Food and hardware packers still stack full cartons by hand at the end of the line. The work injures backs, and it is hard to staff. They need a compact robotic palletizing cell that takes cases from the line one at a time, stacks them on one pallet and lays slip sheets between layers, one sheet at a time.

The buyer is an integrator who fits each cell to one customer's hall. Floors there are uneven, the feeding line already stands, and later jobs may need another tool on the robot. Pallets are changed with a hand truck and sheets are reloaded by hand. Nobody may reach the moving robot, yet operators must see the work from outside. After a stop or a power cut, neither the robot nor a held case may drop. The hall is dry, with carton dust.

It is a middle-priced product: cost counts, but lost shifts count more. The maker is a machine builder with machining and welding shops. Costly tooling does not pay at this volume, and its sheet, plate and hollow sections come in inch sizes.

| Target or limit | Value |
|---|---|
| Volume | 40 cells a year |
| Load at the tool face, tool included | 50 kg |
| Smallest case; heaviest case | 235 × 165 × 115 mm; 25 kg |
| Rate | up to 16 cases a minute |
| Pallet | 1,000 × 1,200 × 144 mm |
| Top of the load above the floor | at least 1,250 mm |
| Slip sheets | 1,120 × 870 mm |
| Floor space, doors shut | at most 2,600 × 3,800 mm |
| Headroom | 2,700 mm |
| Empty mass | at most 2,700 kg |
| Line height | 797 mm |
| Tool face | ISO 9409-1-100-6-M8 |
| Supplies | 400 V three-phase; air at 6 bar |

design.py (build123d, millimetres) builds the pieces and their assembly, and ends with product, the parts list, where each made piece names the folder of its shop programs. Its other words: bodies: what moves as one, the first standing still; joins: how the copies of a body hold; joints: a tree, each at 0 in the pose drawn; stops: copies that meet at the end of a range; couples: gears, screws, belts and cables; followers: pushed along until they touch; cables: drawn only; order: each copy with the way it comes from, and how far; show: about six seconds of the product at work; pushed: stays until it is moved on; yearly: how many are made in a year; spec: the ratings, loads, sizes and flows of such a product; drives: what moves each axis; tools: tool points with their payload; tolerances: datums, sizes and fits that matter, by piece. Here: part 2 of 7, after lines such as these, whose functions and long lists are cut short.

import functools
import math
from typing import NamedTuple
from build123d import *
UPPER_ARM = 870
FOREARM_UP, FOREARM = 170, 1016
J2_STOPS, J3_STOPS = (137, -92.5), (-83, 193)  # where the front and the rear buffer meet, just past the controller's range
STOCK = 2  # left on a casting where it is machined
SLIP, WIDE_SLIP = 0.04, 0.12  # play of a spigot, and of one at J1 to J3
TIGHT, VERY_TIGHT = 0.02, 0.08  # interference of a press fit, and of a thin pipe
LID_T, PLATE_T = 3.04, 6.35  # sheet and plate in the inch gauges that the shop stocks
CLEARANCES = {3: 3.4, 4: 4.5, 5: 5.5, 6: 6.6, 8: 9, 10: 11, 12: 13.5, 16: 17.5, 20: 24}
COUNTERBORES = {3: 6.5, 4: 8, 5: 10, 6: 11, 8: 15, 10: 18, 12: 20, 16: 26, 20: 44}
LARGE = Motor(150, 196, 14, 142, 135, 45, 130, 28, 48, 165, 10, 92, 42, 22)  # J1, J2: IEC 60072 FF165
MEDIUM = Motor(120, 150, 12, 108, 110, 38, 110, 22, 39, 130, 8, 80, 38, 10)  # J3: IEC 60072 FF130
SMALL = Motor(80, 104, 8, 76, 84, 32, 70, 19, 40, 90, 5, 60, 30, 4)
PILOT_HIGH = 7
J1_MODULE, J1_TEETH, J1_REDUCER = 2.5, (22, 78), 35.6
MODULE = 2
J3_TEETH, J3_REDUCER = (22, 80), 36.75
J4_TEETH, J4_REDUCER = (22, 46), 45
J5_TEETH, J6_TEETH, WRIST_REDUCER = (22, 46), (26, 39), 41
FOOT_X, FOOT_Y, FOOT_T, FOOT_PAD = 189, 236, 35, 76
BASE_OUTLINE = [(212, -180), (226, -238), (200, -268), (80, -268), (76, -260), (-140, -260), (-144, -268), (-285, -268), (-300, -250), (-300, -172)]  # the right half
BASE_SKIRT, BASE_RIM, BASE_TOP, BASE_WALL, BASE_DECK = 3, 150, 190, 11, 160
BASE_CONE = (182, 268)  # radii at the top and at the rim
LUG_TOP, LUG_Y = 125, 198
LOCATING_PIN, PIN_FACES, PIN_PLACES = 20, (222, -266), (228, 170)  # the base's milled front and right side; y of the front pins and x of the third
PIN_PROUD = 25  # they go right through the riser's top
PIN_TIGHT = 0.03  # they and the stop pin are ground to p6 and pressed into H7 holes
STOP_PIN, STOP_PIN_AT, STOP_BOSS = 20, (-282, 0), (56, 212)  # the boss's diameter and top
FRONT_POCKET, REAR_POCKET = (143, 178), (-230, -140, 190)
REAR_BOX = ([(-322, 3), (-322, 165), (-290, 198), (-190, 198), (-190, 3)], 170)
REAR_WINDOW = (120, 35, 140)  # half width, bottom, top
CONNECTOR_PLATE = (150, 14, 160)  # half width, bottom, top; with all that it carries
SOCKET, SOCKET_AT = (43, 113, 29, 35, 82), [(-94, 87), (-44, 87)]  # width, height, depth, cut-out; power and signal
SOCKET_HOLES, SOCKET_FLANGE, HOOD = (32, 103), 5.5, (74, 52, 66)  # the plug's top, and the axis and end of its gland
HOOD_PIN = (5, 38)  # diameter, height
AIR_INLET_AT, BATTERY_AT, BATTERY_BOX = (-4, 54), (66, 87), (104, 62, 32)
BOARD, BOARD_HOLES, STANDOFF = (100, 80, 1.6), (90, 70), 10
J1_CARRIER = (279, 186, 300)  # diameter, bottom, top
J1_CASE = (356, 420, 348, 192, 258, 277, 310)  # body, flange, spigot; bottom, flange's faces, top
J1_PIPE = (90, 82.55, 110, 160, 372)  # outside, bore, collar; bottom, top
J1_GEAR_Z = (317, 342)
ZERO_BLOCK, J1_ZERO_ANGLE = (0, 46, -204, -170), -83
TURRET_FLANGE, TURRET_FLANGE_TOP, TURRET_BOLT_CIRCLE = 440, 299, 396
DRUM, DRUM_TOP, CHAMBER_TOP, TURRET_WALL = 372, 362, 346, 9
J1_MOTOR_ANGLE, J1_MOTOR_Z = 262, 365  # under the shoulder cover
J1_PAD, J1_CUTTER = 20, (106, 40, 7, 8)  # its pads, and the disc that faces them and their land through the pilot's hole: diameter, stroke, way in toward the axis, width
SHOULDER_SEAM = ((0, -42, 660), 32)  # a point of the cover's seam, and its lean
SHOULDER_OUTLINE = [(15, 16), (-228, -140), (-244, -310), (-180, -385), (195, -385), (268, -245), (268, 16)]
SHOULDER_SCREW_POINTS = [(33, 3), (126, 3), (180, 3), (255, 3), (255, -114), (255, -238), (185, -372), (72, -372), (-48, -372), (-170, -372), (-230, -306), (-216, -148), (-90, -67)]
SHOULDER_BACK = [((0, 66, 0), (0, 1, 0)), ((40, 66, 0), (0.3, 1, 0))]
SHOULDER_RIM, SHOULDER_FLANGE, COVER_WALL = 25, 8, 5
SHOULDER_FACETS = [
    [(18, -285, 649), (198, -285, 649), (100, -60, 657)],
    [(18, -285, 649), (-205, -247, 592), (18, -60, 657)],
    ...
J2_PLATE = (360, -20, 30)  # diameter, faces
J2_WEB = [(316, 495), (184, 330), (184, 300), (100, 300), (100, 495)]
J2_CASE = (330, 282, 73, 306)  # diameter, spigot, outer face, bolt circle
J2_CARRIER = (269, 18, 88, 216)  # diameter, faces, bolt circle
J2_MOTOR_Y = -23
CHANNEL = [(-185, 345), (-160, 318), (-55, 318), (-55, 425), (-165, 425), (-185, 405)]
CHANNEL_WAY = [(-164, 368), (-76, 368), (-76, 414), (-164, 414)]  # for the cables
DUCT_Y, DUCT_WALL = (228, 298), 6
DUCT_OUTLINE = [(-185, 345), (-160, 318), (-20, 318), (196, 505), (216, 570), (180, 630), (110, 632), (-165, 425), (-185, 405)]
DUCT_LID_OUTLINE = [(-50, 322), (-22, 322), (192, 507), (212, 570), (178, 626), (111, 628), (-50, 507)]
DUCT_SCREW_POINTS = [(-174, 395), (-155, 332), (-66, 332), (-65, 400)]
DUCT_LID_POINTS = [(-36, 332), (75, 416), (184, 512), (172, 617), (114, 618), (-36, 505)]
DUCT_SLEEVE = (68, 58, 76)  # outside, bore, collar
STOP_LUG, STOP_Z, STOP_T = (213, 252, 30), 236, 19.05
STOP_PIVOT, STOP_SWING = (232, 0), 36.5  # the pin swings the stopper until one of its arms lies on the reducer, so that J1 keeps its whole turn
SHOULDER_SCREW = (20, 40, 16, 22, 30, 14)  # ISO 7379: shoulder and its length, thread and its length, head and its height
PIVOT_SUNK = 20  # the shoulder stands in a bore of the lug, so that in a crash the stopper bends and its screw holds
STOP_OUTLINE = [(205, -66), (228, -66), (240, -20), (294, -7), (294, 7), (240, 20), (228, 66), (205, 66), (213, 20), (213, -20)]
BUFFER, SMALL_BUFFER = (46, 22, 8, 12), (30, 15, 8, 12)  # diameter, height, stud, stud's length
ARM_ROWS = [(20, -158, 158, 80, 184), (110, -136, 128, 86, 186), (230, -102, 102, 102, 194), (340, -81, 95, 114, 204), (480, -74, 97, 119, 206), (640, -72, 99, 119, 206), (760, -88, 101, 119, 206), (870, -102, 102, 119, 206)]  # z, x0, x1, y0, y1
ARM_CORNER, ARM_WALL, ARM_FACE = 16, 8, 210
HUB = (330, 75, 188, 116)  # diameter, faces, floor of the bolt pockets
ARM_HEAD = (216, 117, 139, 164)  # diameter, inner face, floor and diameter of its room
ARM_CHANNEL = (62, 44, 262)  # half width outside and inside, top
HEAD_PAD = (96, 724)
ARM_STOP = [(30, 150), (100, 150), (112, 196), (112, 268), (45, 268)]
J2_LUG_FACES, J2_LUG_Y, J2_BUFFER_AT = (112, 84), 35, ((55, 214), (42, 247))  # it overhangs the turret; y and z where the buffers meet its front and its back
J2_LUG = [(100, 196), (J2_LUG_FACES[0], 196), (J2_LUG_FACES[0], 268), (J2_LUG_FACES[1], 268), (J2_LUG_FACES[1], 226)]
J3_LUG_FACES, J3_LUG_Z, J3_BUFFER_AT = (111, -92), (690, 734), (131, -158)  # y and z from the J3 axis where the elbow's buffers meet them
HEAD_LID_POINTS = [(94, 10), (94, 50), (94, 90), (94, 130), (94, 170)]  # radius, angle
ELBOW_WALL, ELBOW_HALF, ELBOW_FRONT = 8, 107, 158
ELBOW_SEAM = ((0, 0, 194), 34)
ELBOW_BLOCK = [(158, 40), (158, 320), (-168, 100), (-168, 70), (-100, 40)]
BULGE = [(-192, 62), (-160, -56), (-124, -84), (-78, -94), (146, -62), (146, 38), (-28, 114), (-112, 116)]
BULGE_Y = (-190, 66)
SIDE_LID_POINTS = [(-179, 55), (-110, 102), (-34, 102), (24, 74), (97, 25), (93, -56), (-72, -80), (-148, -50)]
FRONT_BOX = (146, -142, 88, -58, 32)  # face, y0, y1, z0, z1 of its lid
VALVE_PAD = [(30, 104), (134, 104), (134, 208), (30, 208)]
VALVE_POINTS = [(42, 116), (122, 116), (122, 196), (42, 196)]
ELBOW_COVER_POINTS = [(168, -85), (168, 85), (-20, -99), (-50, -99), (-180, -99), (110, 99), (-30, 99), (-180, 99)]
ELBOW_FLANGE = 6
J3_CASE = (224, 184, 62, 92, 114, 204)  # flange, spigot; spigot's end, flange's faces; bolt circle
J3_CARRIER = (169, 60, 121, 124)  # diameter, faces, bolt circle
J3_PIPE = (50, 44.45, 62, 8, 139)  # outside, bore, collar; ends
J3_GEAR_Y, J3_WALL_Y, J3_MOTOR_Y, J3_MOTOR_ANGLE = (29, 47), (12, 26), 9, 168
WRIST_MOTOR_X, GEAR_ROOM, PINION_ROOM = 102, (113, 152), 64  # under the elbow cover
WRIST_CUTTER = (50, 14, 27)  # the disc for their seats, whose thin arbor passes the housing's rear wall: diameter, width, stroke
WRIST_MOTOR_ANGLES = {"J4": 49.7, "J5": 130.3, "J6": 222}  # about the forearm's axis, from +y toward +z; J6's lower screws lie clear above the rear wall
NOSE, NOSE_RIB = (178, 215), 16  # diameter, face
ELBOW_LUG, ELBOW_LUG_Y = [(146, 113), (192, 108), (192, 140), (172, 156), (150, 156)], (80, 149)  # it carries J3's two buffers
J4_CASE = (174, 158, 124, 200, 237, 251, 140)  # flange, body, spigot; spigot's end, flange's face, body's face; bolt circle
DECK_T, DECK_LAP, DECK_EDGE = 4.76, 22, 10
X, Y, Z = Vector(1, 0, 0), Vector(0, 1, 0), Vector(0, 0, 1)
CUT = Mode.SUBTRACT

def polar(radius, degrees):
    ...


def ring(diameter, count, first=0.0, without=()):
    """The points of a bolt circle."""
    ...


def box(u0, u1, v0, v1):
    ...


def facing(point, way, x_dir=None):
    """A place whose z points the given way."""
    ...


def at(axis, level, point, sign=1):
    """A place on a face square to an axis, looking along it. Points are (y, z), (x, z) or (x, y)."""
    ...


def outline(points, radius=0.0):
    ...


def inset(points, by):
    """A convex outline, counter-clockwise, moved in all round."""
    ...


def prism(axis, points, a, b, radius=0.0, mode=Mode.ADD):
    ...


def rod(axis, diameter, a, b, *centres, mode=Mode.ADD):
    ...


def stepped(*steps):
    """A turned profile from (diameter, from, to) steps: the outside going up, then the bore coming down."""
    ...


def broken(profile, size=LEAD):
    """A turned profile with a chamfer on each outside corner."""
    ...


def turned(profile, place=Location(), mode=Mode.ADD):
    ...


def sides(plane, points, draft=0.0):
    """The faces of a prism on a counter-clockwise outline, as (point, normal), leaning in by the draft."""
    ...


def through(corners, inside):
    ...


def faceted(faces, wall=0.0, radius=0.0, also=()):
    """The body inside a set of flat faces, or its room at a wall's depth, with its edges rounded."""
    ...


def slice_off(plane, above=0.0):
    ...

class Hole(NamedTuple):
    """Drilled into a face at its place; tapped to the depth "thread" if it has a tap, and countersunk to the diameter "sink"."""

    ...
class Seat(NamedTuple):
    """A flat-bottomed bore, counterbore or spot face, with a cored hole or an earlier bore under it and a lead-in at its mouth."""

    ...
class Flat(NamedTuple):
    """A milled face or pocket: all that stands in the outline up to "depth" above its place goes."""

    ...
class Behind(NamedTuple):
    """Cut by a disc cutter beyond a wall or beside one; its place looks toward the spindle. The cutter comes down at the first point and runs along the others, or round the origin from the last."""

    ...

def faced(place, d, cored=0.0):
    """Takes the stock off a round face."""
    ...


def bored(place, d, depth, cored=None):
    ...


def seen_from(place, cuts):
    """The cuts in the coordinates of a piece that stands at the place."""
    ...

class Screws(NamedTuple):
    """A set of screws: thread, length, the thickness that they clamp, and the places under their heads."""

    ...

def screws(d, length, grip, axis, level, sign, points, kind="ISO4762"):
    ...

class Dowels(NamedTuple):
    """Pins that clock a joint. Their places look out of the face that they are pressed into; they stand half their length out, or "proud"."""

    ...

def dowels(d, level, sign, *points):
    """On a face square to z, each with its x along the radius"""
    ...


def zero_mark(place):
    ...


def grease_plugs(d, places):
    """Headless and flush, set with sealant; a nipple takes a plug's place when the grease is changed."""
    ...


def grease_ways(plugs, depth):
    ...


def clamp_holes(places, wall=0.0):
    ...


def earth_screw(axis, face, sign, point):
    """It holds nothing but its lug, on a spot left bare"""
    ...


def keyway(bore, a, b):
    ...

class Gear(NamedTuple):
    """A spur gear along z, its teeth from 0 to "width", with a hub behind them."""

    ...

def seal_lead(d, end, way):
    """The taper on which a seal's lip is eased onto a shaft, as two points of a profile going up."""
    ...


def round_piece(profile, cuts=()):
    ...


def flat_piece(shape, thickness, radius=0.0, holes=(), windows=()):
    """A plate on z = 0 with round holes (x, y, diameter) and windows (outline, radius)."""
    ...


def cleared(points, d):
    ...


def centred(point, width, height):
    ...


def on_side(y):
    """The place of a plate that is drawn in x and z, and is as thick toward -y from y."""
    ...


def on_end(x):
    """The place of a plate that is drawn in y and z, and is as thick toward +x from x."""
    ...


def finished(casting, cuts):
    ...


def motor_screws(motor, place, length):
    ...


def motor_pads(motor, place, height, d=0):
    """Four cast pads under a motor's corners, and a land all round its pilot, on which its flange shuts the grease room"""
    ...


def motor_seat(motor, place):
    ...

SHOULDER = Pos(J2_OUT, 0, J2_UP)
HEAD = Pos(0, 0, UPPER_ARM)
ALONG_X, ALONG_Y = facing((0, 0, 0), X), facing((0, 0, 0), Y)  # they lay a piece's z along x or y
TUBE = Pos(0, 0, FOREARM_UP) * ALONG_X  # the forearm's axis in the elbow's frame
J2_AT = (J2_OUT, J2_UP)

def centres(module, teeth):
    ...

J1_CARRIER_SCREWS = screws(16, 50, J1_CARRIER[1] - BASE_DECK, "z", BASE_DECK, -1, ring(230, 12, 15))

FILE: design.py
FOOT_SCREWS = screws(20, 65, FOOT_T + 3, "z", FOOT_T + 3, 1, box(-FOOT_X, FOOT_X, -FOOT_Y, FOOT_Y), "ISO4017")
REAR_FACE = REAR_BOX[0][0][0]
CONNECTOR_PLATE_SCREWS = screws(6, 12, DECK_T, "x", REAR_FACE - DECK_T, -1, [(y, z) for y in (-136, 0, 136) for z in (24, 150)])
BASE_EARTH_SCREW = earth_screw("x", REAR_FACE, -1, (-160, 60))
TRUNK_CLAMP_AT = at("z", BASE_RIM - BASE_WALL, (-160, 0), -1)
J1_CARRIER_DOWEL = dowels(8, J1_CARRIER[1], 1, (115, 0))
J1_STOP_PIN = Dowels(STOP_PIN, [Pos(*STOP_PIN_AT, STOP_BOSS[1])], STOP_Z - STOP_BOSS[1] - 1)
PIN_R = (LOCATING_PIN + PIN_TIGHT) / 2
PIN_POINTS = [(PIN_FACES[0] + PIN_R, side * PIN_PLACES[0]) for side in (-1, 1)] + [(PIN_PLACES[1], PIN_FACES[1] - PIN_R)]
LOCATING_PINS = dowels(LOCATING_PIN, 0, 1, *PIN_POINTS)._replace(proud=PIN_PROUD)


def base_casting():
    shape = [(x, -y) for x, y in BASE_OUTLINE] + BASE_OUTLINE[::-1]
    (pocket_x, pocket_y), (rear_0, rear_1, rear_y), (rear_box, rear_half) = FRONT_POCKET, REAR_POCKET, REAR_BOX
    with BuildPart() as base:
        prism("z", shape, BASE_SKIRT, BASE_TOP + STOCK, 4)
        turned([(0, 0), (450, 0), (450, BASE_RIM), (BASE_CONE[1], BASE_RIM), (BASE_CONE[0], BASE_TOP - 2), (BASE_CONE[0], BASE_TOP + STOCK), (0, BASE_TOP + STOCK)], mode=Mode.INTERSECT)
        slice_off(Plane((BASE_OUTLINE[0][0], 0, BASE_RIM), z_dir=(1, 0, 0.7)).offset(0.1))
        for side in (-1, 1):
            corner = lambda x0, x1, y: box(x0, x1, *sorted((side * y, side * 340)))
            prism("z", corner(pocket_x, 300, pocket_y), FOOT_T + STOCK, 200, 30, CUT)
            prism("z", corner(rear_0, rear_1, rear_y), FOOT_T + STOCK, 200, 30, CUT)
            prism("z", corner(82, 200, LUG_Y + 6), LUG_TOP, 200, 8, CUT)
            prism("z", corner(-340, -180, LUG_Y), LUG_TOP, 200, 8, CUT)
        prism("y", rear_box, -rear_half, rear_half, 5)
        prism("z", box(*ZERO_BLOCK), BASE_RIM, BASE_TOP - 2, 3)
        rod("z", STOP_BOSS[0], BASE_RIM, STOP_BOSS[1], STOP_PIN_AT)
        prism("z", box(-300, BASE_OUTLINE[0][0] - BASE_WALL, BASE_WALL - rear_half, rear_half - BASE_WALL), 0, BASE_RIM - BASE_WALL, 20, CUT)
        prism("z", box(rear_1 + BASE_WALL, pocket_x - BASE_WALL, -190, 190), 0, BASE_RIM - BASE_WALL, 20, CUT)
        prism("z", box(rear_1 + BASE_WALL, 70, -248, 248), 0, BASE_RIM - BASE_WALL, 20, CUT)
        rod("z", 290, 0, BASE_DECK - STOCK, mode=CUT)
        prism("x", box(-REAR_WINDOW[0], REAR_WINDOW[0], *REAR_WINDOW[1:]), -330, -280, 15, CUT)
        rod("z", J1_PIPE[0] - 2 * STOCK, 0, 200, mode=CUT)
        rod("z", J1_CARRIER[0] - 2 * STOCK, J1_CARRIER[1] + STOCK, 200, mode=CUT)
        rod("z", FOOT_PAD - 16, -STOCK, BASE_SKIRT, *box(-FOOT_X, FOOT_X, -FOOT_Y, FOOT_Y))
    return base.part


BASE_CUTS = [
    *[faced(at("z", 0, p, -1), 66) for p in box(-FOOT_X, FOOT_X, -FOOT_Y, FOOT_Y)],
    *J1_CARRIER_SCREWS.clear(STOCK + 1),
    faced(Pos(0, 0, BASE_TOP), 2 * BASE_CONE[0] + 4, J1_CARRIER[0] - 2 * STOCK),
    bored(Pos(0, 0, BASE_TOP), J1_CARRIER[0] + WIDE_SLIP, BASE_TOP - J1_CARRIER[1], J1_PIPE[0] - 2 * STOCK),
    Seat(Pos(0, 0, J1_CARRIER[1]), J1_PIPE[2] + 1, 6.2, J1_PIPE[0] - 2 * STOCK),
    bored(Pos(0, 0, J1_CARRIER[1] - 6.2), J1_PIPE[0], 23),
    *[faced(p * Pos(0, 0, -3), COUNTERBORES[20]) for p in FOOT_SCREWS.places],
    *[Hole(p * Pos(0, 0, -3), CLEARANCES[20], FOOT_T + 1) for p in FOOT_SCREWS.places],
    *CONNECTOR_PLATE_SCREWS.tapped(),
    *BASE_EARTH_SCREW.tapped(),
    *clamp_holes([TRUNK_CLAMP_AT]),
    *[Flat(at("z", FOOT_T + 4, (x + u, y + v), -1), centred((0, 0), *size), FOOT_T + 2, 10) for (x, y), (u, v, *size) in zip(PIN_POINTS, [(12 - PIN_R, 0, 24, 60)] * 2 + [(0, PIN_R - 12, 44, 24)])],  # for the locating pins
    *J1_CARRIER_DOWEL.tight(),
    *J1_STOP_PIN.tight(),
    zero_mark(Pos(*polar(195, J1_ZERO_ANGLE), BASE_TOP - 2)),
]


def make_base():
    return finished(base_casting(), BASE_CUTS)


PLATE_X = REAR_FACE - DECK_T
SOCKET_SCREWS = screws(4, 10, SOCKET_FLANGE, "x", PLATE_X - SOCKET_FLANGE, -1, [p for centre in SOCKET_AT for p in centred(centre, *SOCKET_HOLES)])
BATTERY_SCREWS = screws(4, 8, 3, "x", PLATE_X - 3, -1, [(BATTERY_AT[0], BATTERY_AT[1] + way * 38) for way in (-1, 1)])
STANDOFF_POINTS = centred(BATTERY_AT, *BOARD_HOLES)
BOARD_SCREWS = screws(3, 6, BOARD[2], "x", PLATE_X + STANDOFF + BOARD[2], 1, STANDOFF_POINTS)
CONNECTOR_PLATE_CUTS = seen_from(on_end(PLATE_X), [*SOCKET_SCREWS.tapped(DECK_T), *BATTERY_SCREWS.tapped(DECK_T), *[Hole(at("x", PLATE_X, p, -1), 4.2, DECK_T + 1) for p in STANDOFF_POINTS]])


def connector_plate_blank():
    half, bottom, top = CONNECTOR_PLATE
    holes = [*cleared([tuple(p.position)[1:] for p in CONNECTOR_PLATE_SCREWS.places], 6), (*AIR_INLET_AT, 14.3), (*BATTERY_AT, 10)]
    return flat_piece(box(-half, half, bottom, top), DECK_T, 6, holes, [(centred(centre, *SOCKET[3:]), 3) for centre in SOCKET_AT])


def make_connector_plate():
    return finished(connector_plate_blank(), CONNECTOR_PLATE_CUTS)


def make_socket():
    """A rectangular panel connector of size 16 B; its flange bears on z = 0."""
    width, height, depth, *opening = SOCKET
    with BuildPart() as socket:
        prism("z", centred((0, 0), width, height), 0, SOCKET_FLANGE, 3)
        prism("z", centred((0, 0), width, height - 20), SOCKET_FLANGE, depth, 4)
        prism("z", centred((0, 0), opening[0] - 1, opening[1] - 1), -14, 0, 3)
        prism("x", box(-9, 9, 10, HOOD_PIN[1] + 7), -width / 2 - 2, width / 2 + 2, 5)  # the lever's cheeks
        prism("z", centred((0, 0), width + 0.4, 20), depth, HOOD[0], mode=CUT)
        prism("z", centred((0, 0), *opening), depth - 10, depth, 3, CUT)
        rod("x", HOOD_PIN[0] + 0.2, -width, width, (0, HOOD_PIN[1]), mode=CUT)
        rod("z", CLEARANCES[4], 0, SOCKET_FLANGE, *centred((0, 0), *SOCKET_HOLES), mode=CUT)
    return socket.part


def make_plug():
    """The connector's hood, as it sits on its socket; its cable leaves downward."""
    width, height, depth, *opening = SOCKET
    top, axis, end = HOOD
    with BuildPart() as plug:
        prism("z", centred((0, 0), opening[0] - 0.4, opening[1] - 0.4), depth - 9, depth, 3)
        prism("z", centred((0, 0), width, height - 20), depth, top, 4)
        rod("y", 30, 0, end, (0, axis))
        rod("x", HOOD_PIN[0], -width / 2 - 2.5, width / 2 + 2.5, (0, HOOD_PIN[1]))
    return plug.part


def make_battery_box():
    width, height, depth = BATTERY_BOX
    with BuildPart() as case:
        prism("z", centred((0, 0), width, height), 0, depth, 5)
        prism("z", centred((0, 0), 14, height + 26), 0, 3, 4)
        prism("z", centred((0, 0), width + 3, height + 3), depth - 6, depth, 6)  # the lid
        rod("z", CLEARANCES[4], 0, 3, (0, -38), (0, 38), mode=CUT)
    return case.part


def make_encoder_board():
    return flat_piece(centred((0, 0), *BOARD[:2]), BOARD[2], 2, [(*p, 3.2) for p in centred((0, 0), *BOARD_HOLES)])


def make_bulkhead_fitting(thread, outside, length, bore):
    """For a hose or a conduit; its shoulder bears on z = 0, and a locknut holds it."""
    return round_piece(broken(stepped((thread, -10, 0), (outside, 0, length), (bore, length, -10))))


J1_PIPE_PROFILE = broken(
    stepped((J1_PIPE[0] + VERY_TIGHT, J1_PIPE[3], J1_CARRIER[1] - 6.2), (J1_PIPE[2], J1_CARRIER[1] - 6.2, J1_CARRIER[1] - 0.2))
    + [(J1_PIPE[0] / 2, J1_CARRIER[1] - 0.2), *seal_lead(J1_PIPE[0], J1_PIPE[4], 1), *stepped((J1_PIPE[1], J1_PIPE[4], J1_PIPE[3]))]
)


def make_j1_cable_pipe():
    return round_piece(J1_PIPE_PROFILE)


TURRET_SCREWS = screws(12, 40, TURRET_FLANGE_TOP - J1_CASE[5], "z", TURRET_FLANGE_TOP, 1, ring(TURRET_BOLT_CIRCLE, 15, 6)[1:5])
J1_CASE_SCREWS = screws(12, 40, J1_CASE[5] - J1_CASE[4], "z", J1_CASE[4], -1, ring(TURRET_BOLT_CIRCLE, 15, 6)[5:])  # from below, where the housing overhangs
J1_GEAR_SCREWS = screws(8, 25, 16, "z", J1_GEAR_Z[0] + 16, 1, ring(138, 6))
J1_CASE_DOWEL = dowels(8, J1_CASE[5], -1, polar(TURRET_BOLT_CIRCLE / 2, 42))
J1_CASE_HOLES, J1_CARRIER_HOLES, J1_INPUT_HOLES = TURRET_SCREWS.tapped(19), J1_CARRIER_SCREWS.tapped(), J1_GEAR_SCREWS.tapped(14)


def make_j1_reducer_case():
    body, flange, spigot, bottom, under, over, top = J1_CASE
    return round_piece(broken(stepped((body, bottom, under), (flange, under, over), (spigot - WIDE_SLIP, over, top), (J1_CARRIER[0] + 1, top, bottom))), J1_CASE_HOLES + J1_CASE_SCREWS.clear() + J1_CASE_DOWEL.mating())


def make_j1_reducer_carrier():
    d, bottom, top = J1_CARRIER
    return round_piece(broken(stepped((d, bottom, top), (114.1, top, 251.2), (125, 251.2, 240), (94, 240, bottom))), J1_CARRIER_HOLES + J1_CARRIER_DOWEL.mating())


def make_j1_reducer_input():
    return round_piece(stepped((124, 240.2, 251), (114, 251, 303), (160, 303, J1_GEAR_Z[0]), (110, J1_GEAR_Z[0], J1_GEAR_Z[0] + 8), (96, J1_GEAR_Z[0] + 8, 240.2)), J1_INPUT_HOLES)


J1_GEAR_AT = Pos(0, 0, J1_GEAR_Z[0])
J1_CENTRE_GEAR = Gear(J1_MODULE, J1_TEETH[1], J1_GEAR_Z[1] - J1_GEAR_Z[0], 110, cuts=tuple(seen_from(J1_GEAR_AT, J1_GEAR_SCREWS.clear(9))))
J1_PINION = Gear(J1_MODULE, J1_TEETH[0], J1_CENTRE_GEAR.width, LARGE.shaft, 42, J1_MOTOR_Z - 8 - J1_GEAR_Z[1], screwed=True)


def make_j1_centre_gear():
    return J1_CENTRE_GEAR.part()


def make_j1_pinion():
    return J1_PINION.part()


# ================================================================ turret and J2
SEAM = Plane(SHOULDER_SEAM[0], X, (0, *polar(1, 180 - SHOULDER_SEAM[1])))
J1_MOTOR = at("z", J1_MOTOR_Z, polar(centres(J1_MODULE, J1_TEETH), J1_MOTOR_ANGLE), -1) * Rot(0, 0, -8)
J2_MOTOR = at("y", J2_MOTOR_Y, J2_AT) * Rot(0, 0, 90)
J1_MOTOR_SCREWS, J2_MOTOR_SCREWS = motor_screws(LARGE, J1_MOTOR, 25), motor_screws(LARGE, J2_MOTOR, 30)
J1_MOTOR_HOLES, J2_MOTOR_HOLES = ([hole._replace(depth=depth) for hole in fixing.tapped()] for fixing, depth in ((J1_MOTOR_SCREWS, 22), (J2_MOTOR_SCREWS, 40)))  # drilled through, and sealed by the screws
J1_FLOOR = J1_MOTOR_Z - CHAMBER_TOP
J1_MOTOR_HOLES[2:] = [hole._replace(place=hole.place * Pos(0, 0, -J1_FLOOR) * Rot(180, 0, 0)) for hole in J1_MOTOR_SCREWS.tapped(J1_FLOOR)[2:]]  # the inner two lie under the housing's roof, and are tapped right through from the gear chamber
SHOULDER_SCREWS = screws(8, 20, SHOULDER_FLANGE, "z", SHOULDER_FLANGE, 1, SHOULDER_SCREW_POINTS).on(SEAM.location)
J2_CASE_SCREWS = screws(12, 65, J2_PLATE[2] + 12, "z", -12, -1, ring(J2_CASE[3], 16, without=(2, 10, 14))).on(ALONG_Y)
DUCT_SCREWS = screws(8, 75, 60, "y", DUCT_Y[0] + 60, 1, DUCT_SCREW_POINTS)
J2_CASE_DOWEL = dowels(8, J2_PLATE[2], 1, polar(J2_CASE[3] / 2, 45)).on(ALONG_Y)
STOPPER_AT = Pos(*STOP_PIVOT, STOP_Z + PIVOT_SUNK - SHOULDER_SCREW[1])
PIVOT_AT = at("z", STOP_Z + PIVOT_SUNK, STOP_PIVOT, -1)
BUFFERS = [SHOULDER * Rot(0, angle, 0) * at("x", face + side * BUFFER[1], spot, -side) for angle, face, spot, side in zip(J2_STOPS, J2_LUG_FACES, J2_BUFFER_AT, (1, -1))]
J1_PAD_WAY = [tuple((J1_MOTOR.inverse() * Pos(*polar(centres(J1_MODULE, J1_TEETH) - J1_CUTTER[2], J1_MOTOR_ANGLE))).position)[:2], *(ring(2 * J1_CUTTER[1], 4, 45) * 2)[:5]]
J1_NIPPLE = facing((0, DRUM / 2, 330), Y)
J1_VENT = grease_plugs(8, [Rot(0, 0, -45) * J1_NIPPLE])
J2_PLUGS = grease_plugs(8, [SHOULDER * Rot(0, angle, 0) * at("x", J2_PLATE[0] / 2, (19, 0)) for angle in (11.25, -33.75)])  # between the case's screws
TURRET_PLUGS = grease_plugs(8, J1_VENT.places + J2_PLUGS.places)
TURRET_CLAMP_AT = at("y", 34, (-62, 462), -1)
TURRET_EARTH_SCREW = earth_screw("y", J2_PLATE[1], -1, (35, 515))


def shoulder_faces():
    """The walls of the motor housing, which run along y from the cover's seam."""
    rim = [SEAM.from_local_coords(p) for p in SHOULDER_OUTLINE]
    return sides(Plane.XZ, [(p.X, p.Z) for p in rim]) + SHOULDER_BACK


def turret_casting():
    plate, inner, outer = J2_PLATE
    past_seam = [(SEAM.offset(30).origin, SEAM.z_dir)]
    with BuildPart() as turret:
        housing = faceted(shoulder_faces(), radius=6, also=past_seam)
        add(housing)
        prism("y", CHANNEL, 0, DUCT_Y[0] + STOCK, 8)
        add(faceted(shoulder_faces(), TURRET_WALL, 5, [(SEAM.offset(50).origin, SEAM.z_dir), ((0, 0, DRUM_TOP), -Z)]), mode=CUT)
        add(housing & Solid.make_cylinder(plate / 2, 80, Plane(at("y", outer - 1, J2_AT))))
        rod(SEAM, 21, -23, 5, *SHOULDER_SCREW_POINTS)
        slice_off(SEAM)
        rod("y", plate, inner, outer + STOCK, J2_AT)
        prism("y", J2_WEB, inner + 1, outer - 1, 6)
        rod("z", DRUM, TURRET_FLANGE_TOP - 1, DRUM_TOP)
        turned(stepped((TURRET_FLANGE, J1_CASE[5] - STOCK, TURRET_FLANGE_TOP), (0, TURRET_FLANGE_TOP, J1_CASE[5] - STOCK)))
        prism("z", box(STOP_LUG[0], STOP_LUG[1], -STOP_LUG[2], STOP_LUG[2]), STOP_Z - STOCK, TURRET_FLANGE_TOP - 1, 8)
        prism("y", [(DRUM / 2 - 6, TURRET_FLANGE_TOP - 2), (STOP_LUG[1] - 8, TURRET_FLANGE_TOP - 2), (DRUM / 2 - 6, CHAMBER_TOP - 10)], 4 - STOP_LUG[2], STOP_LUG[2] - 4)  # the lug's gusset
        for place, d in zip(BUFFERS, (40, 58)):
            rod(Plane(place), d, -28, 0)
        rod(Plane(BUFFERS[1]), BUFFER[0] + 4, 0, BUFFER[1], mode=CUT)
        rod(Plane(TURRET_CLAMP_AT), 20, -26, 0)
        motor_pads(LARGE, J1_MOTOR, 3, J1_PAD)
        motor_pads(LARGE, J2_MOTOR, 3)
        rod("y", J2_CASE[0] + 10, outer + STOCK, 100, J2_AT, mode=CUT)
        rod("y", J2_CASE[1] - 2 * STOCK, 14, 100, J2_AT, mode=CUT)
        rod("y", LARGE.pilot - 2 * STOCK, -30, 20, J2_AT, mode=CUT)
        rod("z", J1_CASE[2] - 2 * STOCK, J1_CASE[5] - 5, CHAMBER_TOP, mode=CUT)
        rod("z", J1_CASE[2] + 2, J1_CASE[6] + 1, CHAMBER_TOP, mode=CUT)
        rod("z", 106, CHAMBER_TOP, J1_MOTOR_Z + STOCK, mode=CUT)
        rod(Plane(J1_MOTOR), LARGE.pilot - 2 * STOCK, 0, J1_FLOOR + 1, mode=CUT)
        prism("y", CHANNEL_WAY, 0, DUCT_Y[0] + 5, 8, CUT)
    return turret.part


TURRET_CUTS = [
    Seat(at("z", J1_CASE[5] - 3, (0, 0), -1), J1_CASE[1] + 2, 3, J1_CASE[2] - 2 * STOCK),
    bored(at("z", J1_CASE[5], (0, 0), -1), J1_CASE[2], J1_CASE[6] - J1_CASE[5] + 2),
    Seat(at("z", CHAMBER_TOP - 1, (0, 0), -1), 110, 13, 106),
    Behind(J1_MOTOR, J1_CUTTER[0], J1_PAD_WAY, depth=J1_CUTTER[3]),
    Behind(J1_MOTOR * Pos(0, 0, PILOT_HIGH + 0.5), J1_CUTTER[0], [J1_PAD_WAY[0], ((LARGE.pilot - J1_CUTTER[0]) / 2, 0)], circle=True, depth=J1_CUTTER[3]),
    Flat(at("z", STOP_Z, (0, 0), -1), box(STOP_LUG[0] - 12, STOP_LUG[1] + 12, -45, 45)),
    bored(at("z", STOP_Z, STOP_PIVOT, -1), SHOULDER_SCREW[0] + SLIP / 2, PIVOT_SUNK, 0),  # H7
    Hole(J1_NIPPLE, 5, 16, 6, 8),
    *TURRET_SCREWS.clear(),
    *J1_CASE_SCREWS.tapped(TURRET_FLANGE_TOP - J1_CASE[5]),
    *Screws(*SHOULDER_SCREW[2:4], 0, [PIVOT_AT]).tapped(),
    *J1_MOTOR_HOLES,
    faced(at("y", J2_PLATE[2], J2_AT), J2_CASE[0] + 6, J2_CASE[1] - 2 * STOCK),
    bored(at("y", J2_PLATE[2], J2_AT), J2_CASE[1], 8),
    Seat(at("y", 15, J2_AT), LARGE.pilot, 41, LARGE.pilot - 2 * STOCK),
    *J2_CASE_SCREWS.on(SHOULDER).clear(9),
    *motor_seat(LARGE, J2_MOTOR),
    *J2_MOTOR_HOLES,
    *SHOULDER_SCREWS.tapped(),
    Flat(at("y", DUCT_Y[0], (-120, 372)), box(-72, 72, -61, 61), radius=10),
    *DUCT_SCREWS.tapped(),
    *Screws(BUFFER[2], BUFFER[3], 0, BUFFERS).tapped(),
    *grease_ways(J1_VENT, 16),
    *grease_ways(J2_PLUGS, 44),
    *clamp_holes([TURRET_CLAMP_AT]),
    *TURRET_EARTH_SCREW.tapped(),
    *J1_CASE_DOWEL.tight(),
    *J2_CASE_DOWEL.on(SHOULDER).tight(),
    zero_mark(Rot(0, 0, J1_ZERO_ANGLE) * at("x", TURRET_FLANGE / 2, (0, TURRET_FLANGE_TOP - 11))),
    zero_mark(SHOULDER * at("x", J2_PLATE[0] / 2, (J2_PLATE[2] - 6, 0))),
]


def make_turret():
    return finished(turret_casting(), TURRET_CUTS)


def cover_casting(faces, edge, wall, rim, flange, corner):
    """A faceted shell on a flange, its seam on z = 0."""
    under = [((0, 0, -12), -Z)]
    with BuildPart() as cover:
        add(faceted(faces, radius=edge, also=under))
        split(bisect_by=Plane.XY, keep=Keep.TOP)
        prism("z", rim, -STOCK, flange, corner)
        add(faceted(faces, wall, 2.1, under), mode=CUT)
    return cover.part


def shoulder_cover_casting():
    facets = [through([SEAM.to_local_coords(Vector(p)) for p in corners], (50, -170, 10)) for corners in SHOULDER_FACETS]
    return cover_casting(sides(Plane.XY, inset(SHOULDER_OUTLINE, SHOULDER_RIM - 2), 2) + facets, 3, COVER_WALL, SHOULDER_OUTLINE, SHOULDER_FLANGE, 8)


SHOULDER_COVER_CUTS = [Flat(Rot(180, 0, 0), box(-300, 330, -70, 440)), *seen_from(SEAM.location, SHOULDER_SCREWS.clear())]


def make_shoulder_cover():
    return finished(shoulder_cover_casting(), SHOULDER_COVER_CUTS)


DUCT_LID_SCREWS = screws(6, 12, LID_T, "y", DUCT_Y[0] - LID_T, -1, DUCT_LID_POINTS, "ISO7380")


def cable_duct_casting():
    inner, outer = DUCT_Y
    faces = sides(Plane.XZ.offset(-inner), DUCT_OUTLINE) + [((0, outer, 0), Y), ((0, outer, 350), (0, 1, -1.2)), ((-140, outer, 0), (-1, 1.4, 0)), ((0, outer, 520), (-0.6, 1.2, 0.8))]
    under = [((0, inner - 15, 0), -Y)]
    with BuildPart() as duct:
        add(faceted(faces, radius=3, also=under))
        add(faceted(faces, DUCT_WALL, also=[((0, inner - 20, 0), -Y)]), mode=CUT)
        rod("y", 20, inner - 5, inner + 24, *DUCT_LID_POINTS)
        rod("y", 20, inner - 5, inner + 66, *DUCT_SCREW_POINTS)
        split(bisect_by=Plane.XZ.offset(STOCK - inner), keep=Keep.BOTTOM)
    return duct.part


DUCT_CUTS = [Flat(at("y", DUCT_Y[0], (0, 475), -1), box(-250, 270, -210, 210)), *DUCT_LID_SCREWS.tapped(), *DUCT_SCREWS.clear(11)]


def make_cable_duct():
    return finished(cable_duct_casting(), DUCT_CUTS)


def make_duct_lid():
    return flat_piece(DUCT_LID_OUTLINE, LID_T, 8, [*cleared(DUCT_LID_POINTS, 6), (*J2_AT, DUCT_SLEEVE[0] + 0.3)])


SLEEVE_PROFILE = broken(stepped((DUCT_SLEEVE[0], ARM_FACE - 6, DUCT_Y[0]), (DUCT_SLEEVE[2], DUCT_Y[0], DUCT_Y[0] + 4), (DUCT_SLEEVE[1], DUCT_Y[0] + 4, ARM_FACE - 6)), 1)


def make_duct_sleeve():
    return round_piece(SLEEVE_PROFILE)


STOP_HOLES = [Hole(Pos(0, 0, STOP_T), SHOULDER_SCREW[0] + 0.5, STOP_T + 1)]


def stopper_blank():
    return flat_piece([(x - STOP_PIVOT[0], y) for x, y in STOP_OUTLINE], STOP_T, 6)


def make_j1_stopper():
    return finished(stopper_blank(), STOP_HOLES)


def make_shoulder_screw():
    """Its shoulder bears on z = 0."""
    shoulder, length, thread, thread_length, head, height = SHOULDER_SCREW
    with BuildPart() as screw:
        turned(broken(stepped((thread, -thread_length, 0), (shoulder, 0, length), (head, length, length + height), (0, length + height, -thread_length))))
        prism("z", ring(10 / math.cos(math.pi / 6), 6), length + height / 2, length + height, mode=CUT)
    return screw.part


def make_buffer(d, height, stud, length):
    return round_piece([(0, -length), (stud / 2, -length), (stud / 2, 0), (d / 2, 0), (d / 2, 0.6 * height), (0.36 * d, height), (0, height)])


def make_grease_nipple():
    """DIN 71412 A, M6."""
    with BuildPart() as nipple:
        turned([(1.25, -5.5), (2.4, -5.5), (3, -4.9), (3, 3), (2.45, 4.4), (2.45, 5.8), (3.25, 6.8), (3.25, 7.9), (1.6, 10.5), (0, 10.5), (0, 3), (1.25, 3)])
        prism("z", ring(7 / math.cos(math.pi / 6), 6, 30), 0, 3)
    return nipple.part


J2_CARRIER_SCREWS = screws(16, 50, HUB[3] - 2 - J2_CARRIER[2], "z", HUB[3] - 2, 1, ring(J2_CARRIER[3], 12, 15)).on(ALONG_Y)
J2_CARRIER_DOWEL = dowels(8, J2_CARRIER[2], -1, (J2_CARRIER[3] / 2, 0)).on(ALONG_Y)
J2_CASE_HOLES, J2_CARRIER_HOLES = (seen_from(ALONG_Y, s.tapped()) for s in (J2_CASE_SCREWS, J2_CARRIER_SCREWS))


def make_j2_reducer_case():
    d, spigot, face, _ = J2_CASE
    return round_piece(broken(stepped((spigot - WIDE_SLIP, J2_PLATE[2] - 6, J2_PLATE[2]), (d, J2_PLATE[2], face), (J2_CARRIER[0] + 1, face, J2_PLATE[2] - 6))), J2_CASE_HOLES + seen_from(ALONG_Y, J2_CASE_DOWEL.mating()))


def make_j2_reducer_carrier():
    d, back, face, _ = J2_CARRIER
    return round_piece(broken(stepped((d, back, face), (0, face, 78), (46.1, 78, back))), J2_CARRIER_HOLES + seen_from(ALONG_Y, J2_CARRIER_DOWEL.mating()))


def make_j2_reducer_input():
    end = LARGE.shaft_length + 2
    with BuildPart() as gear:
        turned(stepped((46, 8, 77.5 - J2_MOTOR_Y), (0, 77.5 - J2_MOTOR_Y, end), (LARGE.shaft + SLIP, end, 8)))
        keyway(LARGE.shaft, 8, end)
    return gear.part


# ================================================================ upper arm and J3
J3_CARRIER_SCREWS = screws(10, 35, ARM_HEAD[2] - 2 - J3_CARRIER[2], "z", ARM_HEAD[2] - 2, 1, ring(J3_CARRIER[3], 12, 15)).on(HEAD * ALONG_Y)
J3_CARRIER_DOWEL = dowels(8, J3_CARRIER[2], -1, (J3_CARRIER[3] / 2, 0)).on(HEAD * ALONG_Y)

HEAD_LID_SPOTS = [(x, UPPER_ARM + z) for x, z in (polar(*p) for p in HEAD_LID_POINTS)] + [(side * (HEAD_PAD[0] - 14), HEAD_PAD[1] + 14) for side in (-1, 1)]
HUB_LID_SPOTS = [(side * (ARM_CHANNEL[0] - 9), z) for side in (-1, 1) for z in (0, 130, ARM_CHANNEL[2] - 12)]
HEAD_LID_SCREWS = screws(6, 12, LID_T, "y", ARM_FACE + LID_T, 1, HEAD_LID_SPOTS)
HUB_LID_SCREWS = screws(6, 12, LID_T, "y", ARM_FACE + LID_T, 1, HUB_LID_SPOTS, "ISO7380")
ARM_CLAMPS = [facing((0, y, z), Y, Z) for y, z in ((HUB[3], 150), (ARM_HEAD[2], 778))]
ARM_EARTH_SCREW = earth_screw("y", HUB[3], 1, (26, 70))


def arm_body(wall, rows):
    sections = [Pos(0, 0, z) * outline(box(x0 + wall, x1 - wall, y0 + wall, y1 - wall), ARM_CORNER - wall) for z, x0, x1, y0, y1 in rows]
    return Solid.make_loft([section.outer_wire() for section in sections])


def tongue(half, z, end, end_half):
    """An outline that is round about z and runs out square to its other end."""
    way = math.copysign(1, end - z)
    return Face(Wire([Edge.make_three_point_arc((-half, z), (0, z - way * half), (half, z)), *Wire.make_polygon([(half, z), (end_half, end), (-end_half, end), (-half, z)], close=False).edges()]))


def pad(face, y0, y1, mode=Mode.ADD):
    extrude(on_side(y1) * face, y1 - y0, dir=-Y, mode=mode)


def upper_arm_casting():
    hub, inner, outer, floor = HUB
    head, head_inner, head_floor, room = ARM_HEAD
    outside, inside, top = ARM_CHANNEL
    with BuildPart() as arm:
        add(arm_body(0, ARM_ROWS))
        rod("y", hub, inner, outer)
        rod("y", head, head_inner - STOCK, ARM_FACE + STOCK, (0, UPPER_ARM))
        pad(tongue(head / 2 - 1, UPPER_ARM, HEAD_PAD[1], HEAD_PAD[0]), 180, ARM_FACE + STOCK)
        prism("y", ARM_STOP, inner + 3, 125, 5)
        prism("y", J2_LUG, J2_LUG_Y, inner + 10, 5)
        for face in J3_LUG_FACES:
            prism("y", box(*sorted((face, 0.7 * face)), *J3_LUG_Z), head_inner + 1, 160, 5)
        rod("y", hub - 30, floor, 220, mode=CUT)
        pad(tongue(outside, 0, top, outside), floor - 1, ARM_FACE + STOCK)
        add(arm_body(ARM_WALL, ARM_ROWS) & Solid.make_box(400, 300, 620, Plane((-200, 0, 175))), mode=CUT)
        pad(tongue(inside, 0, top - 26, inside), floor, 220, CUT)
        pad(tongue(room / 2, UPPER_ARM, HEAD_PAD[1] + 30, 60), head_floor, 220, CUT)
        rod("y", 20, 186, ARM_FACE + STOCK, *HEAD_LID_SPOTS[-2:])
        rod("y", 24, head_inner + 4, head_floor, (0, ARM_CLAMPS[1].position.Z))
        rod("y", J2_CARRIER[0] - 2 * STOCK, 60, J2_CARRIER[2] - STOCK, mode=CUT)
        rod("y", J3_PIPE[0] - 2 * STOCK, 100, 150, (0, UPPER_ARM), mode=CUT)
    return arm.part


UPPER_ARM_CUTS = [
    bored(at("y", HUB[1], (0, 0), -1), J2_CARRIER[0] + WIDE_SLIP, J2_CARRIER[2] - HUB[1], 0),
    faced(at("y", ARM_HEAD[1], (0, UPPER_ARM), -1), ARM_HEAD[0] + 2, J3_PIPE[0] - 2 * STOCK),
    bored(at("y", ARM_HEAD[1], (0, UPPER_ARM), -1), J3_CARRIER[0] + WIDE_SLIP, J3_CARRIER[2] - ARM_HEAD[1], J3_PIPE[0] - 2 * STOCK),
    bored(at("y", J3_CARRIER[2], (0, UPPER_ARM), -1), J3_PIPE[0], 20),
    Flat(at("y", ARM_FACE, (0, 0)), box(-160, 160, -1030, 120)),
    *J2_CARRIER_SCREWS.clear(3),
    *J3_CARRIER_SCREWS.clear(3),
    *HEAD_LID_SCREWS.tapped(),
    *HUB_LID_SCREWS.tapped(),
    *clamp_holes(ARM_CLAMPS),
    *ARM_EARTH_SCREW.tapped(),
    *J2_CARRIER_DOWEL.tight(),
    *J3_CARRIER_DOWEL.tight(),
    zero_mark(at("x", HUB[0] / 2, (HUB[1] + 8, 0))),
    zero_mark(HEAD * at("z", ARM_HEAD[0] / 2, (0, ARM_HEAD[1] + 8))),
]


def make_upper_arm():
    return finished(upper_arm_casting(), UPPER_ARM_CUTS)


def make_head_lid():
    return flat_piece(tongue(ARM_HEAD[0] / 2 - 2, UPPER_ARM, HEAD_PAD[1], HEAD_PAD[0] - 1), LID_T, holes=cleared(HEAD_LID_SPOTS, 6))


def make_hub_lid():
    return flat_piece(tongue(ARM_CHANNEL[0], 0, ARM_CHANNEL[2], ARM_CHANNEL[0]), LID_T, holes=[*cleared(HUB_LID_SPOTS, 6), (0, 0, DUCT_SLEEVE[0] + 2)])


J3_CASE_SCREWS = screws(8, 35, 13, "z", J3_CASE[3] + 13, 1, ring(J3_CASE[5], 18, 0, without=(9, 10))).on(ALONG_Y)
J3_CASE_DOWEL = dowels(8, J3_CASE[3], 1, polar(J3_CASE[5] / 2, 190)).on(ALONG_Y)
J3_GEAR_SCREWS = screws(5, 20, 12, "z", J3_GEAR_Y[1] - 12, -1, ring(84, 6))
J3_CARRIER_HOLES, J3_INPUT_HOLES = seen_from(HEAD * ALONG_Y, J3_CARRIER_SCREWS.tapped()), J3_GEAR_SCREWS.tapped(10)


def make_j3_reducer_case():
    flange, spigot, end, under, over, _ = J3_CASE
    return round_piece(broken(stepped((spigot - WIDE_SLIP, end, under), (flange, under, over), (J3_CARRIER[0] + 1, over, end))), seen_from(ALONG_Y, J3_CASE_SCREWS.clear(9) + J3_CASE_DOWEL.mating()))


def make_j3_reducer_carrier():
    d, back, face, _ = J3_CARRIER
    return round_piece(broken(stepped((d, back, face), (J3_PIPE[2] + 1, face, face - 5.2), (52, face - 5.2, 101), (75, 101, 92.8), (66.1, 92.8, back))), J3_CARRIER_HOLES + seen_from(HEAD * ALONG_Y, J3_CARRIER_DOWEL.mating()))


def make_j3_reducer_input():
    back = J3_GEAR_Y[1]
    return round_piece(stepped((64, back - 6, back), (98, back, back + 10), (66, back + 10, 93), (74, 93, 100.8), (54, 100.8, back - 6)), J3_INPUT_HOLES)


J3_GEAR_AT = Pos(0, 0, J3_GEAR_Y[0])
J3_CENTRE_GEAR = Gear(MODULE, J3_TEETH[1], J3_GEAR_Y[1] - J3_GEAR_Y[0], 64, cuts=tuple(seen_from(J3_GEAR_AT, J3_GEAR_SCREWS.clear(6))))
J3_PINION = Gear(MODULE, J3_TEETH[0], J3_CENTRE_GEAR.width, MEDIUM.shaft, 34, J3_GEAR_Y[0] - J3_MOTOR_Y - 8, screwed=True)
J3_PIPE_PROFILE = broken(
    [*seal_lead(J3_PIPE[0], J3_PIPE[3], -1), (J3_PIPE[0] / 2, J3_CARRIER[2] - 5)]
    + stepped((J3_PIPE[2], J3_CARRIER[2] - 5, J3_CARRIER[2]), (J3_PIPE[0] + VERY_TIGHT, J3_CARRIER[2], J3_PIPE[4]), (J3_PIPE[1], J3_PIPE[4], J3_PIPE[3]))
)


def make_j3_centre_gear():
    return J3_CENTRE_GEAR.part()


def make_j3_pinion():
    return J3_PINION.part()


def make_j3_cable_pipe():
    return round_piece(J3_PIPE_PROFILE)


# ================================================================ elbow housing and the wrist's drives
ELBOW_PLANE = Plane(ELBOW_SEAM[0], (polar(1, ELBOW_SEAM[1])[0], 0, polar(1, ELBOW_SEAM[1])[1]), (-polar(1, ELBOW_SEAM[1])[1], 0, polar(1, ELBOW_SEAM[1])[0]))
J3_MOTOR_AT = polar(centres(MODULE, J3_TEETH), J3_MOTOR_ANGLE)
J3_MOTOR = at("y", J3_MOTOR_Y, J3_MOTOR_AT) * Rot(0, 0, -108)
WRIST_TEETH = {"J4": J4_TEETH, "J5": J5_TEETH, "J6": J6_TEETH}
WRIST_MOTOR_AT = {axis: polar(centres(MODULE, WRIST_TEETH[axis]), angle) for axis, angle in WRIST_MOTOR_ANGLES.items()}
WRIST_MOTORS = {axis: TUBE * Pos(*point, WRIST_MOTOR_X) * Rot(0, 0, 180 * (axis != "J6")) for axis, point in WRIST_MOTOR_AT.items()}
J3_MOTOR_SCREWS = motor_screws(MEDIUM, J3_MOTOR, 22)
WRIST_MOTOR_SCREWS = Screws(SMALL.bolt, 16, SMALL.flange, [p for place in WRIST_MOTORS.values() for p in motor_screws(SMALL, place, 16).places])
ELBOW_COVER_SCREWS = screws(6, 16, ELBOW_FLANGE, "z", ELBOW_FLANGE, 1, ELBOW_COVER_POINTS, "ISO7380").on(ELBOW_PLANE.location)
SIDE_LID_SCREWS = screws(6, 16, PLATE_T, "y", BULGE_Y[0] - PLATE_T, -1, SIDE_LID_POINTS)
FRONT_LID_POINTS = [(y, z) for y in (FRONT_BOX[1] + 9, (FRONT_BOX[1] + FRONT_BOX[2]) / 2, FRONT_BOX[2] - 9) for z in (FRONT_BOX[3] + 9, FRONT_BOX[4] - 9)]
FRONT_LID_SCREWS = screws(6, 12, LID_T, "x", FRONT_BOX[0] + LID_T, 1, FRONT_LID_POINTS, "ISO7380")
VALVE_Y = -ELBOW_HALF - 5
VALVE_PLATE_SCREWS = screws(6, 12, DECK_T, "y", VALVE_Y - DECK_T, -1, VALVE_POINTS)
J4_CASE_SCREWS = screws(8, 45, 28, "z", NOSE[1] + 28, 1, ring(J4_CASE[6], 8, 0))
J4_CASE_DOWEL = dowels(8, NOSE[1], 1, polar(75, 22.5))
J3_BUFFERS = [Rot(0, angle, 0) * at("x", face + side * SMALL_BUFFER[1], J3_BUFFER_AT, -side) for angle, face, side in zip(J3_STOPS, J3_LUG_FACES, (1, -1))]
ROD_BEARING_AT = TUBE * Pos(0, 0, WRIST_MOTOR_X + 2)  # in the gear room's wall: with it the three wheels lie between bearings
J3_PLUG_PLACES = [at("y", J3_WALL_Y[0], polar(62, angle), -1) for angle in (20, 300)]  # behind the side lid
J4_PLUG_PLACES = [TUBE * at("z", WRIST_MOTOR_X + 2, polar(45, angle), -1) for angle in (310, 345)]  # under the elbow cover
ELBOW_PLUGS = grease_plugs(6, J3_PLUG_PLACES + J4_PLUG_PLACES)
ELBOW_EARTH_SCREW = earth_screw("y", J3_WALL_Y[0], -1, (88, -34))


def elbow_housing_casting():
    bulge_y0, bulge_y1 = BULGE_Y
    room_0, room_1 = GEAR_ROOM
    gearbox = sides(Plane.XZ, ELBOW_BLOCK) + [((0, side * ELBOW_HALF, 0), Y * side) for side in (-1, 1)]
    bulge = sides(Plane.XZ, [(x + STOCK * (x == FRONT_BOX[0]), z) for x, z in BULGE]) + [((0, bulge_y1, 0), Y), ((108, bulge_y0, 0), (1, -1, 0))]
    on_axis = lambda point: (point[0], FOREARM_UP + point[1])
    with BuildPart() as housing:
        add(faceted(gearbox, radius=7))
        add(faceted(bulge, radius=6, also=[((0, bulge_y0 - 12, 0), -Y)]))
        prism("y", box(60, FRONT_BOX[0] + STOCK, FRONT_BOX[3] - 3, 45), 0, FRONT_BOX[2] + 3, 4)
        rod("y", J3_CASE[0] + 4, 40, J3_CASE[3] + STOCK)
        add(faceted(gearbox, ELBOW_WALL, 4, [((WRIST_MOTOR_X + 2, 0, 0), X), ((0, 0, 330), Z)]), mode=CUT)
        add(faceted(bulge, ELBOW_WALL, 4, [((0, bulge_y0 - 20, 0), -Y), ((0, J3_WALL_Y[0], 0), Y), ((0, 0, 100), Z)]), mode=CUT)
        prism("x", box(FRONT_BOX[1] + 12, 0, FRONT_BOX[3] + 9, FRONT_BOX[4] - 12), 120, 160, 8, CUT)
        prism(ELBOW_PLANE, box(-175, 80, -90, 90), -14, 60, 8, CUT)
        rod("y", 200, J3_WALL_Y[0], 70)  # the J3 gear chamber's wall
        rod("y", J3_CASE[0] + 4, 58, J3_CASE[3] + STOCK)
        rod("y", 100, J3_WALL_Y[0], bulge_y1 - 1, J3_MOTOR_AT)
        prism(Plane(J3_MOTOR), box(-60, 60, -60, 60), 3, 17, 14)
        rod("y", J3_CASE[0] + 18, 84, ELBOW_HALF - 1)
        prism("y", VALVE_PAD, VALVE_Y - STOCK, 8 - ELBOW_HALF, 8)
        rod("y", 19, bulge_y0 - 5, bulge_y0 + 22, *SIDE_LID_POINTS)
        rod("x", 18, FRONT_BOX[0] - 18, FRONT_BOX[0], *FRONT_LID_POINTS)
        rod(ELBOW_PLANE, 17, -22, 5, *[p for p in ELBOW_COVER_POINTS if p[0] < 150])
        turned([(0, ELBOW_FRONT - 8), (104, ELBOW_FRONT - 8), (104, ELBOW_FRONT + 2), (84, ELBOW_FRONT + 22), (NOSE[0] / 2, ELBOW_FRONT + 28), (NOSE[0] / 2, NOSE[1] + STOCK), (0, NOSE[1] + STOCK)], TUBE)
        for k in range(4):
            prism(Plane(TUBE * Rot(0, 0, 45 + 90 * k) * Plane.XZ.location), [(80, ELBOW_FRONT), (103, ELBOW_FRONT), (NOSE[0] / 2 - 1, NOSE[1] - 12), (80, NOSE[1] - 12)], -NOSE_RIB / 2, NOSE_RIB / 2)
        prism("y", ELBOW_LUG, *ELBOW_LUG_Y, 4)
        for place in J3_BUFFERS:
            rod(Plane(place), SMALL_BUFFER[0] + 2, -14, 0)
        rod(ELBOW_PLANE, 20, -32, 5, (ELBOW_COVER_POINTS[3][0], 2 - ELBOW_HALF))
        prism(ELBOW_PLANE, box(160, 190, -ELBOW_HALF + 1, ELBOW_HALF - 1), -14, 5, 5)
        slice_off(ELBOW_PLANE, STOCK)
        split(bisect_by=Plane.XZ.offset(STOCK - bulge_y0), keep=Keep.BOTTOM)
        for place in WRIST_MOTORS.values():
            motor_pads(SMALL, place, 2)
        motor_pads(MEDIUM, J3_MOTOR, 3)
        rod("x", 112, room_0, 230, on_axis((0, 0)), mode=CUT)
        for point in WRIST_MOTOR_AT.values():
            rod("x", PINION_ROOM, WRIST_MOTOR_X, room_1, on_axis(point), mode=CUT)
        rod("y", J3_CASE[0] + 6, J3_CASE[3] + STOCK, 130, mode=CUT)
        rod("y", J3_CASE[1] - 2 * STOCK, J3_WALL_Y[1], 130, mode=CUT)
        rod("y", 58, J3_WALL_Y[1], 52, J3_MOTOR_AT, mode=CUT)
        rod("y", 68, 0, 40, mode=CUT)
    return housing.part


def wrist_motor_seat(place):
    """One disc faces the four pads and their land, and roughs the pilot's bore."""
    d, width, stroke = WRIST_CUTTER
    rough = SMALL.pilot - 0.5
    pads = Behind(place * Pos(0, 0, width), d, [(0, 0), *(ring(2 * stroke, 4, 45) * 2)[:5]], depth=width)
    return [pads, Behind(place, d, [(0, 0), ((rough - d) / 2, 0)], True, width), Seat(place, SMALL.pilot, width, rough)]
